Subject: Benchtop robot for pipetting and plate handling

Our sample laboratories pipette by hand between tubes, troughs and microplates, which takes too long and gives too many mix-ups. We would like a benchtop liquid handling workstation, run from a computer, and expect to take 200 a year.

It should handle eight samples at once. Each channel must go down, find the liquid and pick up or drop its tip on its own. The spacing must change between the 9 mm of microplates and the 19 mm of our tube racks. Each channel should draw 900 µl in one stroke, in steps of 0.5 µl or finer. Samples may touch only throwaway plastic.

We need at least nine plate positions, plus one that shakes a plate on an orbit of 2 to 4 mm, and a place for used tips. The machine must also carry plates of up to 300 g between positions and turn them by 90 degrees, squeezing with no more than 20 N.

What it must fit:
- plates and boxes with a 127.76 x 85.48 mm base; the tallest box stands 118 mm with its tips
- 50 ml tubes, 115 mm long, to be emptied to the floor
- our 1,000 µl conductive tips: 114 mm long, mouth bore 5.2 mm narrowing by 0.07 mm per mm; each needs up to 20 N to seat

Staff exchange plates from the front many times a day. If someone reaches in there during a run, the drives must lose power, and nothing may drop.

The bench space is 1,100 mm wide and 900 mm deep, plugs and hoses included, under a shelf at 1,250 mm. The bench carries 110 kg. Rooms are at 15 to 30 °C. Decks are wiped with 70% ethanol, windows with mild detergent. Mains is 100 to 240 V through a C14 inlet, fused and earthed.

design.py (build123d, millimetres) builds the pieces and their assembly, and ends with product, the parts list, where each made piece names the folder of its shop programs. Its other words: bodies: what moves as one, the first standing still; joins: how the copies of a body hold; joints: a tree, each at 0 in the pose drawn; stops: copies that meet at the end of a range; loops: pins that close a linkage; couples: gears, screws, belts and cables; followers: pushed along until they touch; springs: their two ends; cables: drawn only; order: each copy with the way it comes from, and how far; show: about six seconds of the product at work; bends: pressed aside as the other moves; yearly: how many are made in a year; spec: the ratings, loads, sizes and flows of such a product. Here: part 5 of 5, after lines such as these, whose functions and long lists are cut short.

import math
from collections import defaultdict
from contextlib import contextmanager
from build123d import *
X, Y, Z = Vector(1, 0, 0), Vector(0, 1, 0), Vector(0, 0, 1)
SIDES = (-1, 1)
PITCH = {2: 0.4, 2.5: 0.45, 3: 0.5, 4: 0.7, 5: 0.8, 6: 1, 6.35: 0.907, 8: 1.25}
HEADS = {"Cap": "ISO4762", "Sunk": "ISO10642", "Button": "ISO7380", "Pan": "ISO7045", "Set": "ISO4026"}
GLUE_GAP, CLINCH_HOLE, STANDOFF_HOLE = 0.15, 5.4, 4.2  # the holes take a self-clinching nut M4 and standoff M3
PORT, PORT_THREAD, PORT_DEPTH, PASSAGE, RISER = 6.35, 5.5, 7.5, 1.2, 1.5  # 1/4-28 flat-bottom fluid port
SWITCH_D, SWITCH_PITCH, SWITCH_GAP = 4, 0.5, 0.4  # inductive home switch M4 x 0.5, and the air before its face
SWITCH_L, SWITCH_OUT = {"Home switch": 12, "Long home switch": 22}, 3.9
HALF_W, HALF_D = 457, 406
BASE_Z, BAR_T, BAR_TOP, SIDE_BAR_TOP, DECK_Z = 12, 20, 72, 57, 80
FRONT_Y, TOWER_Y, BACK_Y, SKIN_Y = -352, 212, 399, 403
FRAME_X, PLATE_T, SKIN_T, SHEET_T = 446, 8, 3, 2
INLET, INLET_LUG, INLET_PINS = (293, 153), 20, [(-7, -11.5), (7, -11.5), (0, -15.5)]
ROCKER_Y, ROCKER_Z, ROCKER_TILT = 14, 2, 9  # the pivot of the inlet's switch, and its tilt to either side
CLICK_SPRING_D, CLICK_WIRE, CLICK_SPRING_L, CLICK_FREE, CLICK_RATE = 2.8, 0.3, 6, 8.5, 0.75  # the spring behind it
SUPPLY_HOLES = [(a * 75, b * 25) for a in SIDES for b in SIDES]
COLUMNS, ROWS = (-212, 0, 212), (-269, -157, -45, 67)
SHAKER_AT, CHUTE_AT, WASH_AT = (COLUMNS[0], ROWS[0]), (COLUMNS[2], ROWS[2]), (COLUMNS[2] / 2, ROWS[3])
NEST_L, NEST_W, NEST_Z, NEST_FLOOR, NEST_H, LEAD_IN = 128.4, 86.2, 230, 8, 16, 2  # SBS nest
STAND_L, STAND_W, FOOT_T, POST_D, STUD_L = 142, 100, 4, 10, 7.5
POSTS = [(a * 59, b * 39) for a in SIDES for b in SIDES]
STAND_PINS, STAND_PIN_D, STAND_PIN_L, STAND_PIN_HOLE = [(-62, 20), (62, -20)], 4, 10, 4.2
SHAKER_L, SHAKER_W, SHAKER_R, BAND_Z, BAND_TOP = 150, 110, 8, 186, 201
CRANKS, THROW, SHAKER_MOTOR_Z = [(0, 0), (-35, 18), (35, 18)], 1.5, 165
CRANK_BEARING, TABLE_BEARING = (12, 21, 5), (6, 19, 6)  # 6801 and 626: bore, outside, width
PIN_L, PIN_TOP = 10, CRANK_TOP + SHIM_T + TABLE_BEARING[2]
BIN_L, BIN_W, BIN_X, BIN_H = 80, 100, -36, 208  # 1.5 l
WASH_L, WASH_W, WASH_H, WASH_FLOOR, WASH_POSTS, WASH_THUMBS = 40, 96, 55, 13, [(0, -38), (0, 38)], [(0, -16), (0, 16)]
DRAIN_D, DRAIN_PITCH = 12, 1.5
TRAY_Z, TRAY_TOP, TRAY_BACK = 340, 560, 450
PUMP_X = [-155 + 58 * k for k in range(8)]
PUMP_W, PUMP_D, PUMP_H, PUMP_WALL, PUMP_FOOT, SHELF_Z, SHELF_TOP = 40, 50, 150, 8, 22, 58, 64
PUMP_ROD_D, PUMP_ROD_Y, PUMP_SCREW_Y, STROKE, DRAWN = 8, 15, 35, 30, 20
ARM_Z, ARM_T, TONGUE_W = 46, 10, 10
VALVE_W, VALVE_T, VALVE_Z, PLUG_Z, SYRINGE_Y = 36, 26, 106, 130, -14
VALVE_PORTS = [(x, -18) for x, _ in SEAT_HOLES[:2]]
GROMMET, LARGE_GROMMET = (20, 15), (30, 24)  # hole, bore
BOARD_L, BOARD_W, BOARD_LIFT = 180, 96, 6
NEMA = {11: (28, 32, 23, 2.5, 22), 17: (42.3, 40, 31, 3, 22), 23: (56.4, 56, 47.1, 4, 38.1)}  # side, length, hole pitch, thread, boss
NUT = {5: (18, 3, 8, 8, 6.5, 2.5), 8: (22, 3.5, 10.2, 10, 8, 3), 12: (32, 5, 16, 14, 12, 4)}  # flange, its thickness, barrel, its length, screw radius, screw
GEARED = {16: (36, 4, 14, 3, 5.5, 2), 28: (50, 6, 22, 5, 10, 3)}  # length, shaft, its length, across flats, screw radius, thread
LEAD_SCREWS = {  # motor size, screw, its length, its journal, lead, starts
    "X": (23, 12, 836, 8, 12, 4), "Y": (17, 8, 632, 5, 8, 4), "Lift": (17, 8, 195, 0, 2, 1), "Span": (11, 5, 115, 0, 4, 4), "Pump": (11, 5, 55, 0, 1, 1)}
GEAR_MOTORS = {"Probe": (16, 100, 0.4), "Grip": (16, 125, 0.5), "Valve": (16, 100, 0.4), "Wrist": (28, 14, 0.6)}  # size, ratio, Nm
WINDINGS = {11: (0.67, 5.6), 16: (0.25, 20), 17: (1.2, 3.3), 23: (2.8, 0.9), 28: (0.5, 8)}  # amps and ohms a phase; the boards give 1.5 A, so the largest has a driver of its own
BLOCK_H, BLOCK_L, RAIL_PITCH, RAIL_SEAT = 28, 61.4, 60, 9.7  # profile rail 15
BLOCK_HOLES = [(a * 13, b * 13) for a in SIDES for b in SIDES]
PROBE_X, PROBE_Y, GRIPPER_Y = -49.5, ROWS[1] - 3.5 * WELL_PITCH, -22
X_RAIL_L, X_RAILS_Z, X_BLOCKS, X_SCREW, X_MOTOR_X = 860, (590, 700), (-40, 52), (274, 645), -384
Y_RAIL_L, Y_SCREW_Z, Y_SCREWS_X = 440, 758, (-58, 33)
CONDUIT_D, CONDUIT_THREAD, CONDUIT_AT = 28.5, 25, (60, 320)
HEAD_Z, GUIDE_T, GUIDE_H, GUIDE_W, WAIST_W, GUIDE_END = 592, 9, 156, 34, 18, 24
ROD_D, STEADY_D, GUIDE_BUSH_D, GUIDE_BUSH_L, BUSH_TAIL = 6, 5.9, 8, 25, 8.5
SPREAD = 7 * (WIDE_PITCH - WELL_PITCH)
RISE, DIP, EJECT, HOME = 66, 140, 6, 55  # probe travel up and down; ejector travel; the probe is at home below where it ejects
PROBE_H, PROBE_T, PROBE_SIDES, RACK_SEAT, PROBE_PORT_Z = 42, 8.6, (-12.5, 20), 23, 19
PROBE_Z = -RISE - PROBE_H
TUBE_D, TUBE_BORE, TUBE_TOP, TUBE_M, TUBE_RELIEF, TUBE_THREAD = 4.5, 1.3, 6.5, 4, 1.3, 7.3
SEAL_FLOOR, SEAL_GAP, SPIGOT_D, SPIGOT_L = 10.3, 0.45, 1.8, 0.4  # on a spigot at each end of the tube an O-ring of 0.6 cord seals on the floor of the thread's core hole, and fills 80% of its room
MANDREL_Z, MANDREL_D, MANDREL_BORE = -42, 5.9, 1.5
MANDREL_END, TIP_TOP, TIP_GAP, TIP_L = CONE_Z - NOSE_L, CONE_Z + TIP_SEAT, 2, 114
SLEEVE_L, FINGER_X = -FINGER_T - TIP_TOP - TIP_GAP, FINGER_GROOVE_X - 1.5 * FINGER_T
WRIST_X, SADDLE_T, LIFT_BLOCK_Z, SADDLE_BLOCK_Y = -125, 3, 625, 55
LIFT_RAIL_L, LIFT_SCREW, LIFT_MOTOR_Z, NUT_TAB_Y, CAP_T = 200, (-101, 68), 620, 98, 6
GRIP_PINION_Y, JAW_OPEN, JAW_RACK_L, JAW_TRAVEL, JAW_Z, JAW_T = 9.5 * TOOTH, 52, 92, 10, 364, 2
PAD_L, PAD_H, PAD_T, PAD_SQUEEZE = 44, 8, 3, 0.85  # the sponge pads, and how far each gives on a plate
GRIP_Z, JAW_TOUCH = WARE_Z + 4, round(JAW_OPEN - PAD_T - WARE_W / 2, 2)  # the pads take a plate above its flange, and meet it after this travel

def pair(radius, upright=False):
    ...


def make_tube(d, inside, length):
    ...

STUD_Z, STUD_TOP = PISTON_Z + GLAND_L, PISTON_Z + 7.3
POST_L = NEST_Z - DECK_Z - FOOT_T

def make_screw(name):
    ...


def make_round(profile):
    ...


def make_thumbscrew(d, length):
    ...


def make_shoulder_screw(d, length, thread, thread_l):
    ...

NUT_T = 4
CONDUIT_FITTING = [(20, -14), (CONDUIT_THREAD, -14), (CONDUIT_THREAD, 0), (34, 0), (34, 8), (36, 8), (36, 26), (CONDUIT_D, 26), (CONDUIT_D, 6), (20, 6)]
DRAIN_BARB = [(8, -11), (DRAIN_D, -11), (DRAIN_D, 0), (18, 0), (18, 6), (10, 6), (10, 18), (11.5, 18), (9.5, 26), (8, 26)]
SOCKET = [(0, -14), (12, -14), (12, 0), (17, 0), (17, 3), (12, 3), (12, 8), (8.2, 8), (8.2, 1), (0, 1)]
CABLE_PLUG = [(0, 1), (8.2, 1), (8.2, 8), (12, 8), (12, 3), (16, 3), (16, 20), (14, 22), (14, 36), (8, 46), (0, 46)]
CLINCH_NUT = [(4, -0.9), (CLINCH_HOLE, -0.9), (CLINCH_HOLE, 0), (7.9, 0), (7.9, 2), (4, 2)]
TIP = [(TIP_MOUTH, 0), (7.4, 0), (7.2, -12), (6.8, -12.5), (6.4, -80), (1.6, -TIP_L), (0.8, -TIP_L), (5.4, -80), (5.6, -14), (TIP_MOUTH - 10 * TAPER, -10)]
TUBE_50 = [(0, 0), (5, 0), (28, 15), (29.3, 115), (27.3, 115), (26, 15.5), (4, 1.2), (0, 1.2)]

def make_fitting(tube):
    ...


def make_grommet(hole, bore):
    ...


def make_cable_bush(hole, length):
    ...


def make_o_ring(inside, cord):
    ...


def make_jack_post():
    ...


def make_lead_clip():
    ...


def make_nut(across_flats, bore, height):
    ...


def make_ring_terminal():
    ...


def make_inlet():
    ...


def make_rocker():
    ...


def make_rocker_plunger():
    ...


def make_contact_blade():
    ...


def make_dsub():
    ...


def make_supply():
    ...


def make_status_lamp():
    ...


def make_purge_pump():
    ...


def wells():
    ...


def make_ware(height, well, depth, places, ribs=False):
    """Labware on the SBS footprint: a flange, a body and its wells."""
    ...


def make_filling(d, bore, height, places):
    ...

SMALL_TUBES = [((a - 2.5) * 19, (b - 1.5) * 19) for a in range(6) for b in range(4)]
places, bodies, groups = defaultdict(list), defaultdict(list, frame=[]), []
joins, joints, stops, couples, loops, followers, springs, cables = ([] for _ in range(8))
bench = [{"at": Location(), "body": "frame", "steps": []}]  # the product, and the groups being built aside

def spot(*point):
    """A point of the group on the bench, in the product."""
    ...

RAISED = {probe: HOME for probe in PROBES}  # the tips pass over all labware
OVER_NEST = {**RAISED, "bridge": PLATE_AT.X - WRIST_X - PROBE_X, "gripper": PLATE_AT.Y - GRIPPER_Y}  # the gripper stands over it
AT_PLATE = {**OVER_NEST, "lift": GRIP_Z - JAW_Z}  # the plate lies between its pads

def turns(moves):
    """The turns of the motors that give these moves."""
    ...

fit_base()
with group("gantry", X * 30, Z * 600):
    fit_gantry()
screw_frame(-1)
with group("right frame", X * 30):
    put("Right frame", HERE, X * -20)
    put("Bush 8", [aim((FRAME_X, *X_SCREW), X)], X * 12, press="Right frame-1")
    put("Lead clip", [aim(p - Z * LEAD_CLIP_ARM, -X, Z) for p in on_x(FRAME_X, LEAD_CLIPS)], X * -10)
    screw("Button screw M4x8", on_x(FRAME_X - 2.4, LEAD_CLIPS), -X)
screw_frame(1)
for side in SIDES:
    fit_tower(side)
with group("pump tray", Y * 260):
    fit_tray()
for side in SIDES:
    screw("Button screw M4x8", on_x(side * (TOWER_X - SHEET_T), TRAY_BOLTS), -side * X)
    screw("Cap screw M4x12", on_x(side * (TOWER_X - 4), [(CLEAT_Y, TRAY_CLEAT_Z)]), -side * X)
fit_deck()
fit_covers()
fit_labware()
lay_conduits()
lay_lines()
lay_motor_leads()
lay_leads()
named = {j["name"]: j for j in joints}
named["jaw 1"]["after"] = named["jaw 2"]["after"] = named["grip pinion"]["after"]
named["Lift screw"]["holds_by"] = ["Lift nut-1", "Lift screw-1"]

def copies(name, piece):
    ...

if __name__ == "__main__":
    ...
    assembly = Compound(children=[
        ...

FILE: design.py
        *copies("Guide rod", make_tube(ROD_D, 0, 175)),  # Guide rod
        *copies("Pump rod", make_tube(PUMP_ROD_D, 0, 60)),  # Pump rod
        *copies("Link screw", make_shoulder_screw(4, 4.25, 3, 5)),  # Link screw
        *copies("Crank pin", make_shoulder_screw(TABLE_BEARING[0], PIN_L, 5, 7)),  # Crank pin
        *copies("Thumbscrew M3x16", make_thumbscrew(3, 16)),  # Thumbscrew M3x16
        *copies("Thumbscrew M4x10", make_thumbscrew(4, 10)),  # Thumbscrew M4x10
        *copies("Cable bush 8", make_cable_bush(8, PLATE_T)),  # Cable bush 8
        *copies("Conduit fitting", make_round(CONDUIT_FITTING)),  # Conduit fitting
        *copies("Conduit nut", make_nut(32, CONDUIT_THREAD, 6)),  # Conduit nut
        *copies("Lead clip", make_lead_clip()),  # Lead clip
        *copies("Standoff", make_tube(STANDOFF_HOLE, 3, BOARD_LIFT + SHEET_T)),  # Standoff
        *copies("Spacer 6", make_tube(6, 3.2, BOARD_LIFT)),  # Spacer 6
        *copies("Spacer 21", make_tube(6, 3.2, BAND_Z - SHAKER_MOTOR_Z)),  # Spacer 21
        *copies("O-ring", make_o_ring(SPIGOT_D, 0.6)),  # O-ring
        *copies("Piston O-ring", make_o_ring(3.5, 1)),  # Piston O-ring
        *copies("Fitting", make_fitting(1.6)),  # Fitting
        *copies("Feed fitting", make_fitting(3.2)),  # Feed fitting
        *copies("Drain barb", make_round(DRAIN_BARB)),  # Drain barb
        *copies("Grommet", make_grommet(*GROMMET)),  # Grommet
        *copies("Large grommet", make_grommet(*LARGE_GROMMET)),  # Large grommet
        *copies("Socket", make_round(SOCKET)),  # Socket
        *copies("Socket nut", make_nut(18, 12, 6)),  # Socket nut
        *copies("Clinch nut", make_round(CLINCH_NUT)),  # Clinch nut
        *copies("Earth stud", make_tube(4, 0, 12)),  # Earth stud
        *copies("Earth lug", make_ring_terminal()),  # Earth lug
        *copies("Lock washer", make_tube(7.6, 4.1, 0.9)),  # Lock washer
        *copies("Earth nut", make_nut(7, 4, 3.2)),  # Earth nut
        *copies("Driver nut", make_nut(7, 4, 3.2)),  # Driver nut
        *copies("Cable plug", make_round(CABLE_PLUG)),  # Cable plug
        *copies("Data socket", make_dsub()),  # Data socket
        *copies("Jack post", make_jack_post()),  # Jack post
        *copies("Inlet", make_inlet()),  # Inlet
        *copies("Rocker", make_rocker()),  # Rocker
        *copies("Rocker plunger", make_rocker_plunger()),  # Rocker plunger
        *copies("Rocker spring", make_tube(CLICK_SPRING_D, CLICK_SPRING_D - 2 * CLICK_WIRE, CLICK_SPRING_L)),  # Rocker spring
        *copies("Contact blade", make_contact_blade()),  # Contact blade
        *copies("Power supply", make_supply()),  # Power supply
        *copies("Purge pump", make_purge_pump()),  # Purge pump
        *copies("Status lamp", make_status_lamp()),  # Status lamp
        *copies("Tip", make_round(TIP)),  # Tip
        *copies("Reagent tube", make_round(TUBE_50)),  # Reagent tube
        *copies("Microplate", make_ware(14.35, 6.9, 11, wells())),  # Microplate
        *copies("Deep-well plate", make_ware(44, 8, 41, wells())),  # Deep-well plate
        *copies("Small tube rack", make_ware(27, 11.2, 24, SMALL_TUBES)),  # Small tube rack
        *copies("Tube inserts", make_filling(14, 11.2, 14, SMALL_TUBES)),  # Tube inserts
        *copies("Tall tip box", make_ware(107, 7, 104, wells(), ribs=True)),  # Tall tip box
        *copies("White tips", make_filling(7.4, 5.2, 11, wells())),  # White tips
        *copies("Low tip box", make_ware(50, 5.8, 47, wells(), ribs=True)),  # Low tip box
        *copies("Black tips", make_filling(7.4, 5.2, 10, wells())),  # Black tips
        *copies("Dowel 2x18", make_tube(2, 0, 18)),  # Dowel 2x18
        *copies("Dowel 2x4", make_tube(2, 0, 4)),  # Dowel 2x4
        *copies("Dowel 2x8", make_tube(2, 0, 8)),  # Dowel 2x8
        *copies("Dowel 4x10", make_tube(STAND_PIN_D, 0, STAND_PIN_L)),  # Dowel 4x10
        *copies("Dowel 6x30", make_tube(6, 0, 30)),  # Dowel 6x30
        *copies("Dowel 8x20", make_tube(8, 0, 20)),  # Dowel 8x20
        *copies("Cap screw M2.5x8", make_screw("Cap screw M2.5x8")),  # Cap screw M2.5x8
        *copies("Cap screw M3x6", make_screw("Cap screw M3x6")),  # Cap screw M3x6
        *copies("Cap screw M3x8", make_screw("Cap screw M3x8")),  # Cap screw M3x8
        *copies("Cap screw M3x12", make_screw("Cap screw M3x12")),  # Cap screw M3x12
        *copies("Cap screw M3x14", make_screw("Cap screw M3x14")),  # Cap screw M3x14
        *copies("Cap screw M3x25", make_screw("Cap screw M3x25")),  # Cap screw M3x25
        *copies("Cap screw M3x30", make_screw("Cap screw M3x30")),  # Cap screw M3x30
        *copies("Cap screw M4x8", make_screw("Cap screw M4x8")),  # Cap screw M4x8
        *copies("Cap screw M4x12", make_screw("Cap screw M4x12")),  # Cap screw M4x12
        *copies("Cap screw M4x14", make_screw("Cap screw M4x14")),  # Cap screw M4x14
        *copies("Cap screw M4x16", make_screw("Cap screw M4x16")),  # Cap screw M4x16
        *copies("Cap screw M4x25", make_screw("Cap screw M4x25")),  # Cap screw M4x25
        *copies("Cap screw M5x16", make_screw("Cap screw M5x16")),  # Cap screw M5x16
        *copies("Cap screw M5x25", make_screw("Cap screw M5x25")),  # Cap screw M5x25
        *copies("Cap screw M6x35", make_screw("Cap screw M6x35")),  # Cap screw M6x35
        *copies("Sunk screw M2x12", make_screw("Sunk screw M2x12")),  # Sunk screw M2x12
        *copies("Sunk screw M2.5x10", make_screw("Sunk screw M2.5x10")),  # Sunk screw M2.5x10
        *copies("Sunk screw M3x10", make_screw("Sunk screw M3x10")),  # Sunk screw M3x10
        *copies("Sunk screw M3x12", make_screw("Sunk screw M3x12")),  # Sunk screw M3x12
        *copies("Sunk screw M3x40", make_screw("Sunk screw M3x40")),  # Sunk screw M3x40
        *copies("Sunk screw M4x12", make_screw("Sunk screw M4x12")),  # Sunk screw M4x12
        *copies("Sunk screw M4x16", make_screw("Sunk screw M4x16")),  # Sunk screw M4x16
        *copies("Sunk screw M4x20", make_screw("Sunk screw M4x20")),  # Sunk screw M4x20
        *copies("Sunk screw M4x25", make_screw("Sunk screw M4x25")),  # Sunk screw M4x25
        *copies("Sunk screw M5x20", make_screw("Sunk screw M5x20")),  # Sunk screw M5x20
        *copies("Sunk screw M6x20", make_screw("Sunk screw M6x20")),  # Sunk screw M6x20
        *copies("Sunk screw M6x35", make_screw("Sunk screw M6x35")),  # Sunk screw M6x35
        *copies("Button screw M3x6", make_screw("Button screw M3x6")),  # Button screw M3x6
        *copies("Button screw M3x8", make_screw("Button screw M3x8")),  # Button screw M3x8
        *copies("Button screw M3x12", make_screw("Button screw M3x12")),  # Button screw M3x12
        *copies("Button screw M4x5", make_screw("Button screw M4x5")),  # Button screw M4x5
        *copies("Button screw M4x6", make_screw("Button screw M4x6")),  # Button screw M4x6
        *copies("Button screw M4x8", make_screw("Button screw M4x8")),  # Button screw M4x8
        *copies("Button screw M4x10", make_screw("Button screw M4x10")),  # Button screw M4x10
        *copies("Button screw M4x12", make_screw("Button screw M4x12")),  # Button screw M4x12
        *copies("Button screw M4x16", make_screw("Button screw M4x16")),  # Button screw M4x16
        *copies("Pan screw M2x5", make_screw("Pan screw M2x5")),  # Pan screw M2x5
        *copies("Pan screw M3x8", make_screw("Pan screw M3x8")),  # Pan screw M3x8
        *copies("Pan screw M3x10", make_screw("Pan screw M3x10")),  # Pan screw M3x10
        *copies("Pan screw M3x12", make_screw("Pan screw M3x12")),  # Pan screw M3x12
        *copies("Set screw M3x3", make_screw("Set screw M3x3")),  # Set screw M3x3
        *copies("Set screw M3x4", make_screw("Set screw M3x4")),  # Set screw M3x4
    ])

MADE = {  # material and finish: pieces
    ("ABS", "#777472 plastic"): ["Wave panel"],
    ("ABS", "#c9c1ba paint"): ["Left hood side", "Right hood side", "Fascia"],
    ("FR4", "green plastic"): ["Curtain board", "Receiver board", "Drive board", "Guard board"],
    ("PEEK", "black plastic"): ["Valve body"],
    ("PTFE", "white plastic"): ["Valve plug", "Piston", "Syringe liner"],
    ("acetal (POM)", "black plastic"): ["Probe block", "Rack base", "Rack plate", "Wash trough"],
    ("acetal (POM)", "white plastic"): ["Manifold", "Shaker table"],
    ("acrylic", "black plastic"): ["Sill window", "Hood window"],
    ("acrylic", "clear"): ["Upper shield", "Pane 157", "Pane 116", "Top cover", "Top cover side"],
    ("aluminium 5052-H32", "#1c1c1e anodised aluminium"): ["Chute", "Bin floor"],
    ("aluminium 5052-H32", "aluminium"): ["Partition", "Board cover", "Conduit bracket"],
    ("aluminium 5052-H32", "#57534f paint"): ["Pane clamp"],
    ("aluminium 5052-H32", "#c9c1ba paint"): ["Left tower cover", "Right tower cover", "Back cover"],
    ("aluminium 6061-T6", "#1c1c1e anodised aluminium"): ["Column cap", "Column foot", "Hand", "Hand cover", "Jaw", "Pump body", "Nest", "Post", "Stand foot", "Wash foot", "Shaker base", "Shaker band"],
    ("aluminium 6061-T6", "#3a3a3c hard anodised aluminium"): ["Guide A", "Guide B", "Guide C", "Guide D", "Last guide"],
    ("aluminium 6061-T6", "#57534f paint"): ["Front bar", "Side bar", "Rear bar", "Back bar", "Deck", "Sill cap", "Left sill cap"],
    ("aluminium 6061-T6", "#c9c1ba paint"): ["Left frame", "Right frame"],
    ("aluminium 6061-T6", "anodised aluminium"): ["Front rail", "Bridge heel", "Left bridge side", "Right bridge side", "Bridge nose", "Carrier", "Head front", "Head back", "Pump arm"],
    ("aluminium 6063-T6", "#1c1c1e anodised aluminium"): ["Column", "Tip bin"],
    ("aluminium 6063-T6", "#57534f paint"): ["Sill"],
    ("aluminium 6063-T6", "#e2e0dc paint"): ["Shaker case"],
    ("aluminium 6063-T6", "anodised aluminium"): ["Cleat", "Beam", "X bracket"],
    ("borosilicate glass 3.3", "clear"): ["Barrel"],
    ("brass C260", "brass"): ["Link"],
    ("brass C360", "brass"): ["Pinion", "Crank"],
    ("phosphor bronze", "phosphor bronze"): ["Guide bush", "Middle bush"],
    ("foam", "black rubber"): ["Jaw pad"],  # closed-cell EPDM sponge, ASTM D1056 2A1 (25 kPa at a quarter's squeeze), with its skin toward the plate
    ("stainless spring steel 301", "stainless steel"): ["Plate clip"],
    ("stainless steel 304", "stainless steel"): ["Steady rod", "Ejector finger", "Ejector sleeve", "Ejector spring", "Wrist spindle", "Valve key", "Rack post"],
    ("stainless steel 316", "stainless steel"): ["Probe tube", "Mandrel", "Syringe cap", "Plunger"],
    ("steel C45", "blackened steel"): ["Probe rack", "Jaw rack"],
    ("steel DC01", "#c9c1ba paint"): ["Left tower shell", "Right tower shell", "Left connector panel", "Right connector panel", "Pump tray"],
    ("steel DC01", "black paint"): ["Saddle"],
}


def thread(male, d, start, end, pitch=None, at=(0, 0)):
    return {"male": male, "d": d, "pitch": pitch or PITCH[d], "from": [*at, start], "to": [*at, end]}


def unit(name, material, finish, grams, threads=(), **more):
    return {"bought": name, "material": material, "finish": finish, "grams": grams, **({"threads": list(threads)} if threads else {}), **more}


def flange_threads(size):
    _, _, pitch, d, _ = NEMA[size]
    return [thread(False, d, 0, -4.5, at=(a * pitch / 2, b * pitch / 2)) for a in SIDES for b in SIDES]


def ware(name, finish, grams, material="PP"):
    return unit(name, material, finish, grams, prop=True)


pieces = {name: {"folder": name.lower().replace(" ", "_"), "material": material, "finish": finish} for (material, finish), names in MADE.items() for name in names}
pieces["Post"]["threads"] = [thread(True, 5, POST_L + 1.5, POST_L + STUD_L)]
pieces["Nest"]["threads"] = [thread(False, 5, 0, NEST_FLOOR, at=at) for at in POSTS]
pieces["Wash trough"]["threads"] = [thread(False, 5, 0, STUD_L + 1, at=at) for at in WASH_POSTS] + [thread(False, DRAIN_D, 0, WASH_FLOOR, DRAIN_PITCH)]
pieces["Probe tube"]["threads"] = [thread(True, TUBE_M, at + s * TUBE_RELIEF, at + s * TUBE_THREAD) for s, at in zip(SIDES, (MANDREL_Z, TUBE_TOP))]
pieces["Probe block"]["threads"] = [thread(False, TUBE_M, TUBE_TOP, TUBE_TOP + TUBE_THREAD + 0.5)]
pieces["Mandrel"]["threads"] = [thread(False, TUBE_M, MANDREL_Z - TUBE_THREAD - 0.5, MANDREL_Z)]
pieces["Plunger"]["threads"] = [thread(True, 3, STUD_Z + 1.3, STUD_TOP), thread(False, 3, ARM_Z + ARM_T, ARM_Z + ARM_T + 7)]
pieces["Piston"]["threads"] = [thread(False, 3, STUD_Z, STUD_TOP + 0.5)]
pieces["Syringe cap"]["threads"] = [thread(True, PORT, VALVE_Z - 0.5, VALVE_Z + 5)]
pieces["Valve body"]["threads"] = [thread(False, PORT, VALVE_Z, VALVE_Z + PORT_THREAD, at=(0, SYRINGE_Y))] + [thread(False, PORT, PUMP_H - PORT_THREAD, PUMP_H, at=at) for at in VALVE_PORTS]
pieces["Plate clip"]["flexible"] = True
for name in places:
    kind, *_, size = name.split() * 2
    if kind in HEADS and "screw" in name:
        pieces[name] = {"bought": f"{HEADS[kind]} {size}", "finish": "stainless steel"}
    elif kind == "Dowel":
        pieces[name] = {"bought": f"ISO2338 {size}", "finish": "stainless steel"}
for name, (size, d, length, journal, lead, starts) in LEAD_SCREWS.items():
    sold = f"lead screw stepper motor NEMA {size}, 24 V, {WINDINGS[size][0]} A, Tr{d}x{lead}, {length} long"
    pieces[f"{name} motor"] = unit(sold, "steel", "black paint", {11: 110, 17: 280, 23: 700}[size], flange_threads(size))
    pieces[f"{name} screw"] = unit(sold, "stainless steel", "stainless steel", round(d * d * length / 190), [thread(True, d, 3, length - (10 if journal else 0), lead / starts)])
    pieces[f"{name} nut"] = unit(f"flanged bronze nut Tr{d}x{lead}", "bronze", "brass", {5: 7, 8: 11, 12: 36}[d], [thread(False, d, -NUT[d][3], NUT[d][1], lead / starts)])
for name, (size, ratio, torque) in GEAR_MOTORS.items():
    sold = f"geared stepper motor {size} mm, 24 V, {WINDINGS[size][0]} A, {ratio}:1, {torque} Nm" + ", with NPN index sensor" * (name != "Probe")
    pieces[f"{name} motor"] = unit(sold, "steel", "black paint", {16: 32, 28: 140}[size], [thread(False, GEARED[size][5], 0, -5, at=at) for at in pair(GEARED[size][4])])
    pieces[f"{name} shaft"] = unit(sold, "stainless steel", "stainless steel", {16: 2, 28: 6}[size])
for length in (X_RAIL_L, Y_RAIL_L, LIFT_RAIL_L):
    pieces[f"Rail {length}"] = unit(f"profile rail 15 x {length}", "steel", "steel", round(1.45 * length))
for name, length in SWITCH_L.items():
    pieces[name] = unit(f"inductive proximity switch M4 x 0.5, {length} long, 24 V, NPN, 1 mm on all metals", "stainless steel", "stainless steel", length / 10, [thread(True, SWITCH_D, 0, length, SWITCH_PITCH)])
for name, size in (("Crank", 6801), ("Table", 626)):
    pieces.update({f"{name} bearing {ring}": {"bought": f"BEARING {size}"} for ring in ("inner", "outer")})
SHAKER_MOTOR = f"stepper motor NEMA 17, 24 V, {WINDINGS[17][0]} A, 0.4 Nm, with NPN index sensor"  # the table parks on the index
MAINS_INLET = f"fused mains inlet C14 with two-pole rocker switch, 250 V 10 A, 3 N (plunger springs: free length {CLICK_FREE}, {CLICK_RATE} N/mm)"
pieces.update({
    "X driver": unit("stepper driver 24 V, 4.2 A, step and direction inputs", "aluminium", "black paint", 230),
    "Level contact": unit("screw-in spring contact M3, with solder cup", "brass", "gold", 0.8, [thread(True, 3, 0, -7)]),
    "Circlip": unit("shaft circlip DIN 471 12 x 1, groove 11.5 x 1.1", "spring steel", "blackened steel", 0.5, flexible=True),
    "Shim": unit("shim ring 6 x 12 x 0.5, steel, DIN 988", "steel", "steel", 0.33),
    "Thrust washer": unit("PTFE washer 4.3 x 9 x 0.8", "PTFE", "white plastic", 0.09),
    "Valve spring": unit("multi-turn wave spring 14 x 9, 8 long when free, 80 N at 4", "stainless spring steel 301", "stainless steel", 1.2),
    "Conduit fitting": unit("straight fitting M25 x 1.5 for corrugated conduit of 28.5", "PA6", "black plastic", 14, [thread(True, CONDUIT_THREAD, 0, -14, 1.5)]),
    "Conduit nut": unit("plastic lock nut M25 x 1.5", "PA6", "black plastic", 2.7, [thread(False, CONDUIT_THREAD, 0, 6, 1.5)]),
    "Lead clip": unit("nylon P-clip for a cable of 4, screw M4", "PA6", "black plastic", 0.5),
    "Drain barb": unit("hose barb M12 x 1.5 for a hose of 10, with sealing ring", "PP", "white plastic", 2, [thread(True, DRAIN_D, 0, -11, DRAIN_PITCH)]),
    "Jack post": unit("D-sub jack post, 4-40 inside, M2.5 x 4 outside", "brass", "nickel", 0.8, [thread(True, 2.5, 0, -4)]),
    "Foot nut": {"bought": "ISO4035 M8"},
    "Piston O-ring": {"bought": "ORING 3.5x1", "material": "rubber FKM"},
    "Rail block": unit("ball carriage for profile rail 15", "steel", "steel", 180, [thread(False, 4, BLOCK_H, BLOCK_H - 6, at=at) for at in BLOCK_HOLES]),
    "Shaker motor": unit(SHAKER_MOTOR, "steel", "black paint", 270, flange_threads(17)),
    "Shaker shaft": unit(SHAKER_MOTOR, "stainless steel", "stainless steel", 4.5),
    "Foot": unit("levelling foot with hexagon 13, M8 x 29, base 25, 100 kg", "steel", "black plastic", 26, [thread(True, 8, -NUT_T, 25)]),
    "Bush 5": unit("sintered bronze bush 5x9x8", "bronze", "brass", 2),
    "Arm bush": unit("sintered bronze bush 8x12x20", "bronze", "brass", 9),
    "Bush 8": unit("sintered bronze bush 8x12x8", "bronze", "brass", 3),
    "Guide rod": unit("hardened and ground shaft 6 h6 x 175", "steel", "steel", 39),
    "Pump rod": unit("hardened and ground shaft 8 h6 x 60", "steel", "steel", 24),
    "Link screw": unit("precision shoulder screw 4 x 4.25, M3", "stainless steel", "stainless steel", 1.5, [thread(True, 3, 0, -5)]),
    "Crank pin": unit("precision shoulder screw 6 x 10, M5", "stainless steel", "stainless steel", 6, [thread(True, 5, 0, -7)]),
    "Thumbscrew M3x16": unit("knurled thumb screw, high, M3 x 16", "stainless steel", "stainless steel", 4, [thread(True, 3, 0, -16)]),
    "Thumbscrew M4x10": unit("knurled thumb screw, high, M4 x 10", "stainless steel", "blackened steel", 9, [thread(True, 4, 0, -10)]),
    "Standoff": {"bought": "STANDOFF M3x8"},
    "Spacer 6": unit("spacer sleeve 6 x 3.2 x 6", "aluminium", "aluminium", 0.3),
    "Spacer 21": unit("spacer sleeve 6 x 3.2 x 21", "aluminium", "aluminium", 1.2),
    "O-ring": {"bought": "ORING 1.8x0.6", "material": "rubber FKM"},
    "Fitting": unit("flangeless fitting 1/4-28 with ferrule and compact head, for 1.6 tube", "PEEK", "#2f7fd0 plastic", 0.8, [thread(True, PORT, 1, -5)]),
    "Feed fitting": unit("flangeless fitting 1/4-28 with ferrule and compact head, for 3.2 tube", "PEEK", "#2f7fd0 plastic", 0.7, [thread(True, PORT, 1, -5)]),
    "Grommet": unit("rubber grommet 20x15x2", "rubber", "black rubber", 2),
    "Large grommet": unit("rubber grommet 30x24x2", "rubber", "black rubber", 3),
    "Cable bush 8": unit("ribbed nylon cable bush for a hole of 8", "PA6", "black plastic", 0.1),
    "Socket": unit("circular panel socket M12, 8 poles", "brass", "black plastic", 9, [thread(True, 12, 8, -14, 1)]),
    "Socket nut": {"bought": "ISO4035 M12x1"},
    "Clinch nut": {"bought": "CLINCH M4"},
    "Earth stud": {"bought": "STUD M4x12"},
    "Earth lug": unit("ring lug for an M4 earth stud, crimped", "copper", "tin", 0.9),
    "Lock washer": unit("spring lock washer M4, DIN 127 B, 4.1 x 7.6 x 0.9", "spring steel", "zinc steel", 0.2),
    "Earth nut": {"bought": "ISO4032 M4"},
    "Driver nut": {"bought": "ISO4032 M4"},
    "Cable plug": unit("circular cable plug M12, 8 poles", "PA6", "black plastic", 12, [thread(False, 12, 3, 8, 1)]),
    "Data socket": unit("D-sub socket, 9 poles", "steel", "zinc steel", 7),
    "Inlet": unit(MAINS_INLET, "PA6", "black plastic", 26),
    "Rocker": unit(MAINS_INLET, "PA6", "black plastic", 2),
    "Rocker plunger": unit(MAINS_INLET, "PA6", "white plastic", 0.04),
    "Rocker spring": unit(MAINS_INLET, "spring steel", "steel", 0.04),
    "Contact blade": unit(MAINS_INLET, "brass", "silver", 0.3),
    "Power supply": unit("enclosed power supply 24 V 200 W, 8.4 A, 215 x 115 x 30, with terminal cover, for mains of 100 to 240 V without a selector", "aluminium", "aluminium", 660, [thread(False, 4, 0, 5, at=at) for at in SUPPLY_HOLES]),
    "Purge pump": unit("diaphragm liquid pump 24 V 10 W, 0.6 l/min", "PP", "#d8d8d4 plastic", 260),
    "Status lamp": unit("LED light bar 76 x 16, green, 24 V 0.5 W", "PC", "#35c48d plastic", 4),
    "Tip": unit("disposable robot tip 1000 ul", "PP", "#a9cdf0 plastic", 0.9),
    "Reagent tube": ware("conical tube 50 ml, filled", "#d3261a plastic", 58),
    "Microplate": ware("microplate, 96 wells", "white plastic", 65, "PS"),
    "Deep-well plate": ware("deep-well plate, 96 wells", "#ecebe6 plastic", 110),
    "Small tube rack": ware("rack for 24 tubes", "black plastic", 140),
    "Tube inserts": ware("set of 24 tube inserts", "white plastic", 30),
    "Tall tip box": ware("tip box, 96 tips of 1000 ul", "#f2a900 plastic", 130),
    "White tips": ware("set of 96 tips, natural", "white plastic", 85),

    "Low tip box": ware("tip box, 96 tips of 200 ul", "#8f5fc4 plastic", 70),
    "Black tips": ware("set of 96 tips, conductive", "black plastic", 35),
})


def all_eight(name, to):
    return {f"{name} {n}": to for n in range(1, 9)}


SHOW = [
    (all_eight("probe", -60), 0.6), (all_eight("plunger", -9), 0.6), (all_eight("probe", 0), 0.5),
    ({"head": ROWS[0] - ROWS[1], "crank 1": 720}, 0.8), (all_eight("probe", -66), 0.5), (all_eight("plunger", 0), 0.7), (RAISED, 0.6),
    ({**OVER_NEST, "guide 8": SPREAD, "crank 1": 1440}, 1.2), ({"lift": AT_PLATE["lift"]}, 0.7), ({"jaw 1": JAW_TOUCH + PAD_SQUEEZE}, 0.3)]


def act(name, joint, grip, at, hold, by, *curve):
    return {"act": name, "joint": joint, "from": curve[0][0], "to": curve[-1][0], "grip": grip, "at": spot(*at), "hold": hold, "by": by, "curve": curve, "source": "worked"}


def work(out, newtons, rated):
    low, high = named[out]["range"]
    return {"drive": next(iter(turns({out: 1}))), "by": "motor", "out": out, "travel": round(high - low), "newtons": newtons, "rated": rated}


PUMP_AT, PROBE_AT = Vector(PUMP_X[0], TOWER_Y + SHEET_T, TRAY_Z + SHEET_T), Vector(PROBE_X, PROBE_Y, HEAD_Z + PROBE_Z)
SYRINGE = spot(PUMP_AT + (0, SYRINGE_Y, VALVE_Z))
FEED, OUTLET = [spot(PUMP_AT + (*at, PUMP_H + 6)) for at in VALVE_PORTS]
TAPER_FIT = ["Tip-8", "Mandrel-1"]
CLICKS = [part for n in (1, 2) for part in (f"Rocker spring-{n}", [f"Rocker plunger-{n}", f"Contact blade-{n}"])]
PAD_FITS = [[f"Jaw pad-{n}", "Microplate-2"] for n in (1, 2)]
SPEC = {
    "size": [2 * HALF_W, 2 * HALF_D, None], "grams": 92600, "volts": 230, "watts": 200,
    "mates": [["Nest-1", "SBS nest"], ["Rack base-1", "SBS plate"], ["Rack plate-1", "tube 50 hole"], ["Valve body-1", "1/4-28 port"], ["Manifold-1", "1/4-28 port"], ["Probe block-1", "1/4-28 port"]],
    "wetted": [f"{name}-1" for name in ("Tip", "Mandrel", "Probe tube", "Probe block", "Valve body", "Valve plug", "Syringe liner", "Barrel", "Piston", "Manifold", "Wash trough")],
    "meets": ["water", "ethanol"], "range_c": [15, 30],
    "work": [work("bridge", 100, 1000), work("head", 50, 400), work("gripper", 50, 400), work("guide 8", 20, 60), work("probe 1", 20, 400),
             work("plunger 1", 30, 60), work("lift", 25, 100), work("jaw 1", 10, 500)],  # the lift's driver is set to a quarter of the motor's current
    "loads": [{"on": "Nest-1", "newtons": 160, "way": [0, 0, -1]}, {"on": "Mandrel-1", "newtons": 20, "way": [0, 0, 1]}, {"in": "Barrel-1", "bar": 3}],
    "flows": [
        {"of": "water", "bar": 3, "in": FEED, "out": SYRINGE, "open": {"valve 1": -120}, "shut": {"valve 1": 0}, "bore": 1},
        {"of": "water", "bar": 3, "in": SYRINGE, "out": OUTLET, "open": {"valve 1": 0}, "shut": {"valve 1": -120}, "bore": 1},
        {"of": "water", "bar": 3, "in": FEED, "out": OUTLET, "open": {"valve 1": 120}, "shut": {"valve 1": 0}, "bore": 1},
        {"of": "water", "bar": 3, "in": spot(PROBE_AT + (PROBE_SIDES[1] + 6, 0, PROBE_PORT_Z)), "out": spot(PROBE_AT + Z * (MANDREL_END + 1)), "bore": 1}],
    "acts": [
        act("key press", "rocker", "Rocker-1", (FRAME_X + 6, INLET[0] - 14, INLET[1] - 7), "Inlet-1", CLICKS, (0, 3.2), (6.8, 2.8), (ROCKER_TILT, 1), (11.2, -0.7), (2 * ROCKER_TILT, -1.2)),
        act("plate grip", "jaw 1", "Jaw-1", (PROBE_X + WRIST_X, GRIPPER_Y + JAW_OPEN + JAW_T, JAW_Z + PAD_H / 2), "Hand-1", PAD_FITS, (0, 0.2), (JAW_TOUCH, 0.2), (JAW_TOUCH + PAD_SQUEEZE, 10)),
        act("tip on", "tip 1", TAPER_FIT[0], PROBE_AT + Z * (TIP_TOP - 6), "Mandrel-1", [TAPER_FIT], (EJECT - TIP_GAP, 0), (0.6, 0), (0, 15)),
        act("tip eject", "ejector 1", "Ejector finger-1", PROBE_AT + (FINGER_X, 0, PROBE_H + EJECT), "Probe block-1", ["Ejector spring-1", TAPER_FIT], (0, 1.2), (-TIP_GAP, 1.5), (-TIP_GAP - 0.1, 12), (-TIP_GAP - 0.7, 1.6), (-EJECT, 2.1)),
        act("lift", "bin", "Tip bin-1", (CHUTE_AT[0] + BIN_X - BIN_L / 2, CHUTE_AT[1], DECK_Z + BIN_H - 10), "Chute-1", [["Tip bin-1", "Chute-1"]], (0, 4.4), (BIN_H + 4, 4.4))]}

product = {
    "name": "Eight-probe liquid handling workstation",
    "yearly": 200,
    "pieces": pieces,
    "bodies": {**bodies, "frame": bodies["frame"][:1]},
    "joins": joins, "joints": joints, "stops": stops, "loops": loops, "couples": couples, "followers": followers, "springs": springs, "bends": PAD_FITS, "cables": cables,
    "order": groups + bench[0]["steps"],
    "show": [{"light": True, "seconds": 0.2}] + [{"move": turns(move), "seconds": seconds} for move, seconds in SHOW],
    "spec": SPEC,
}
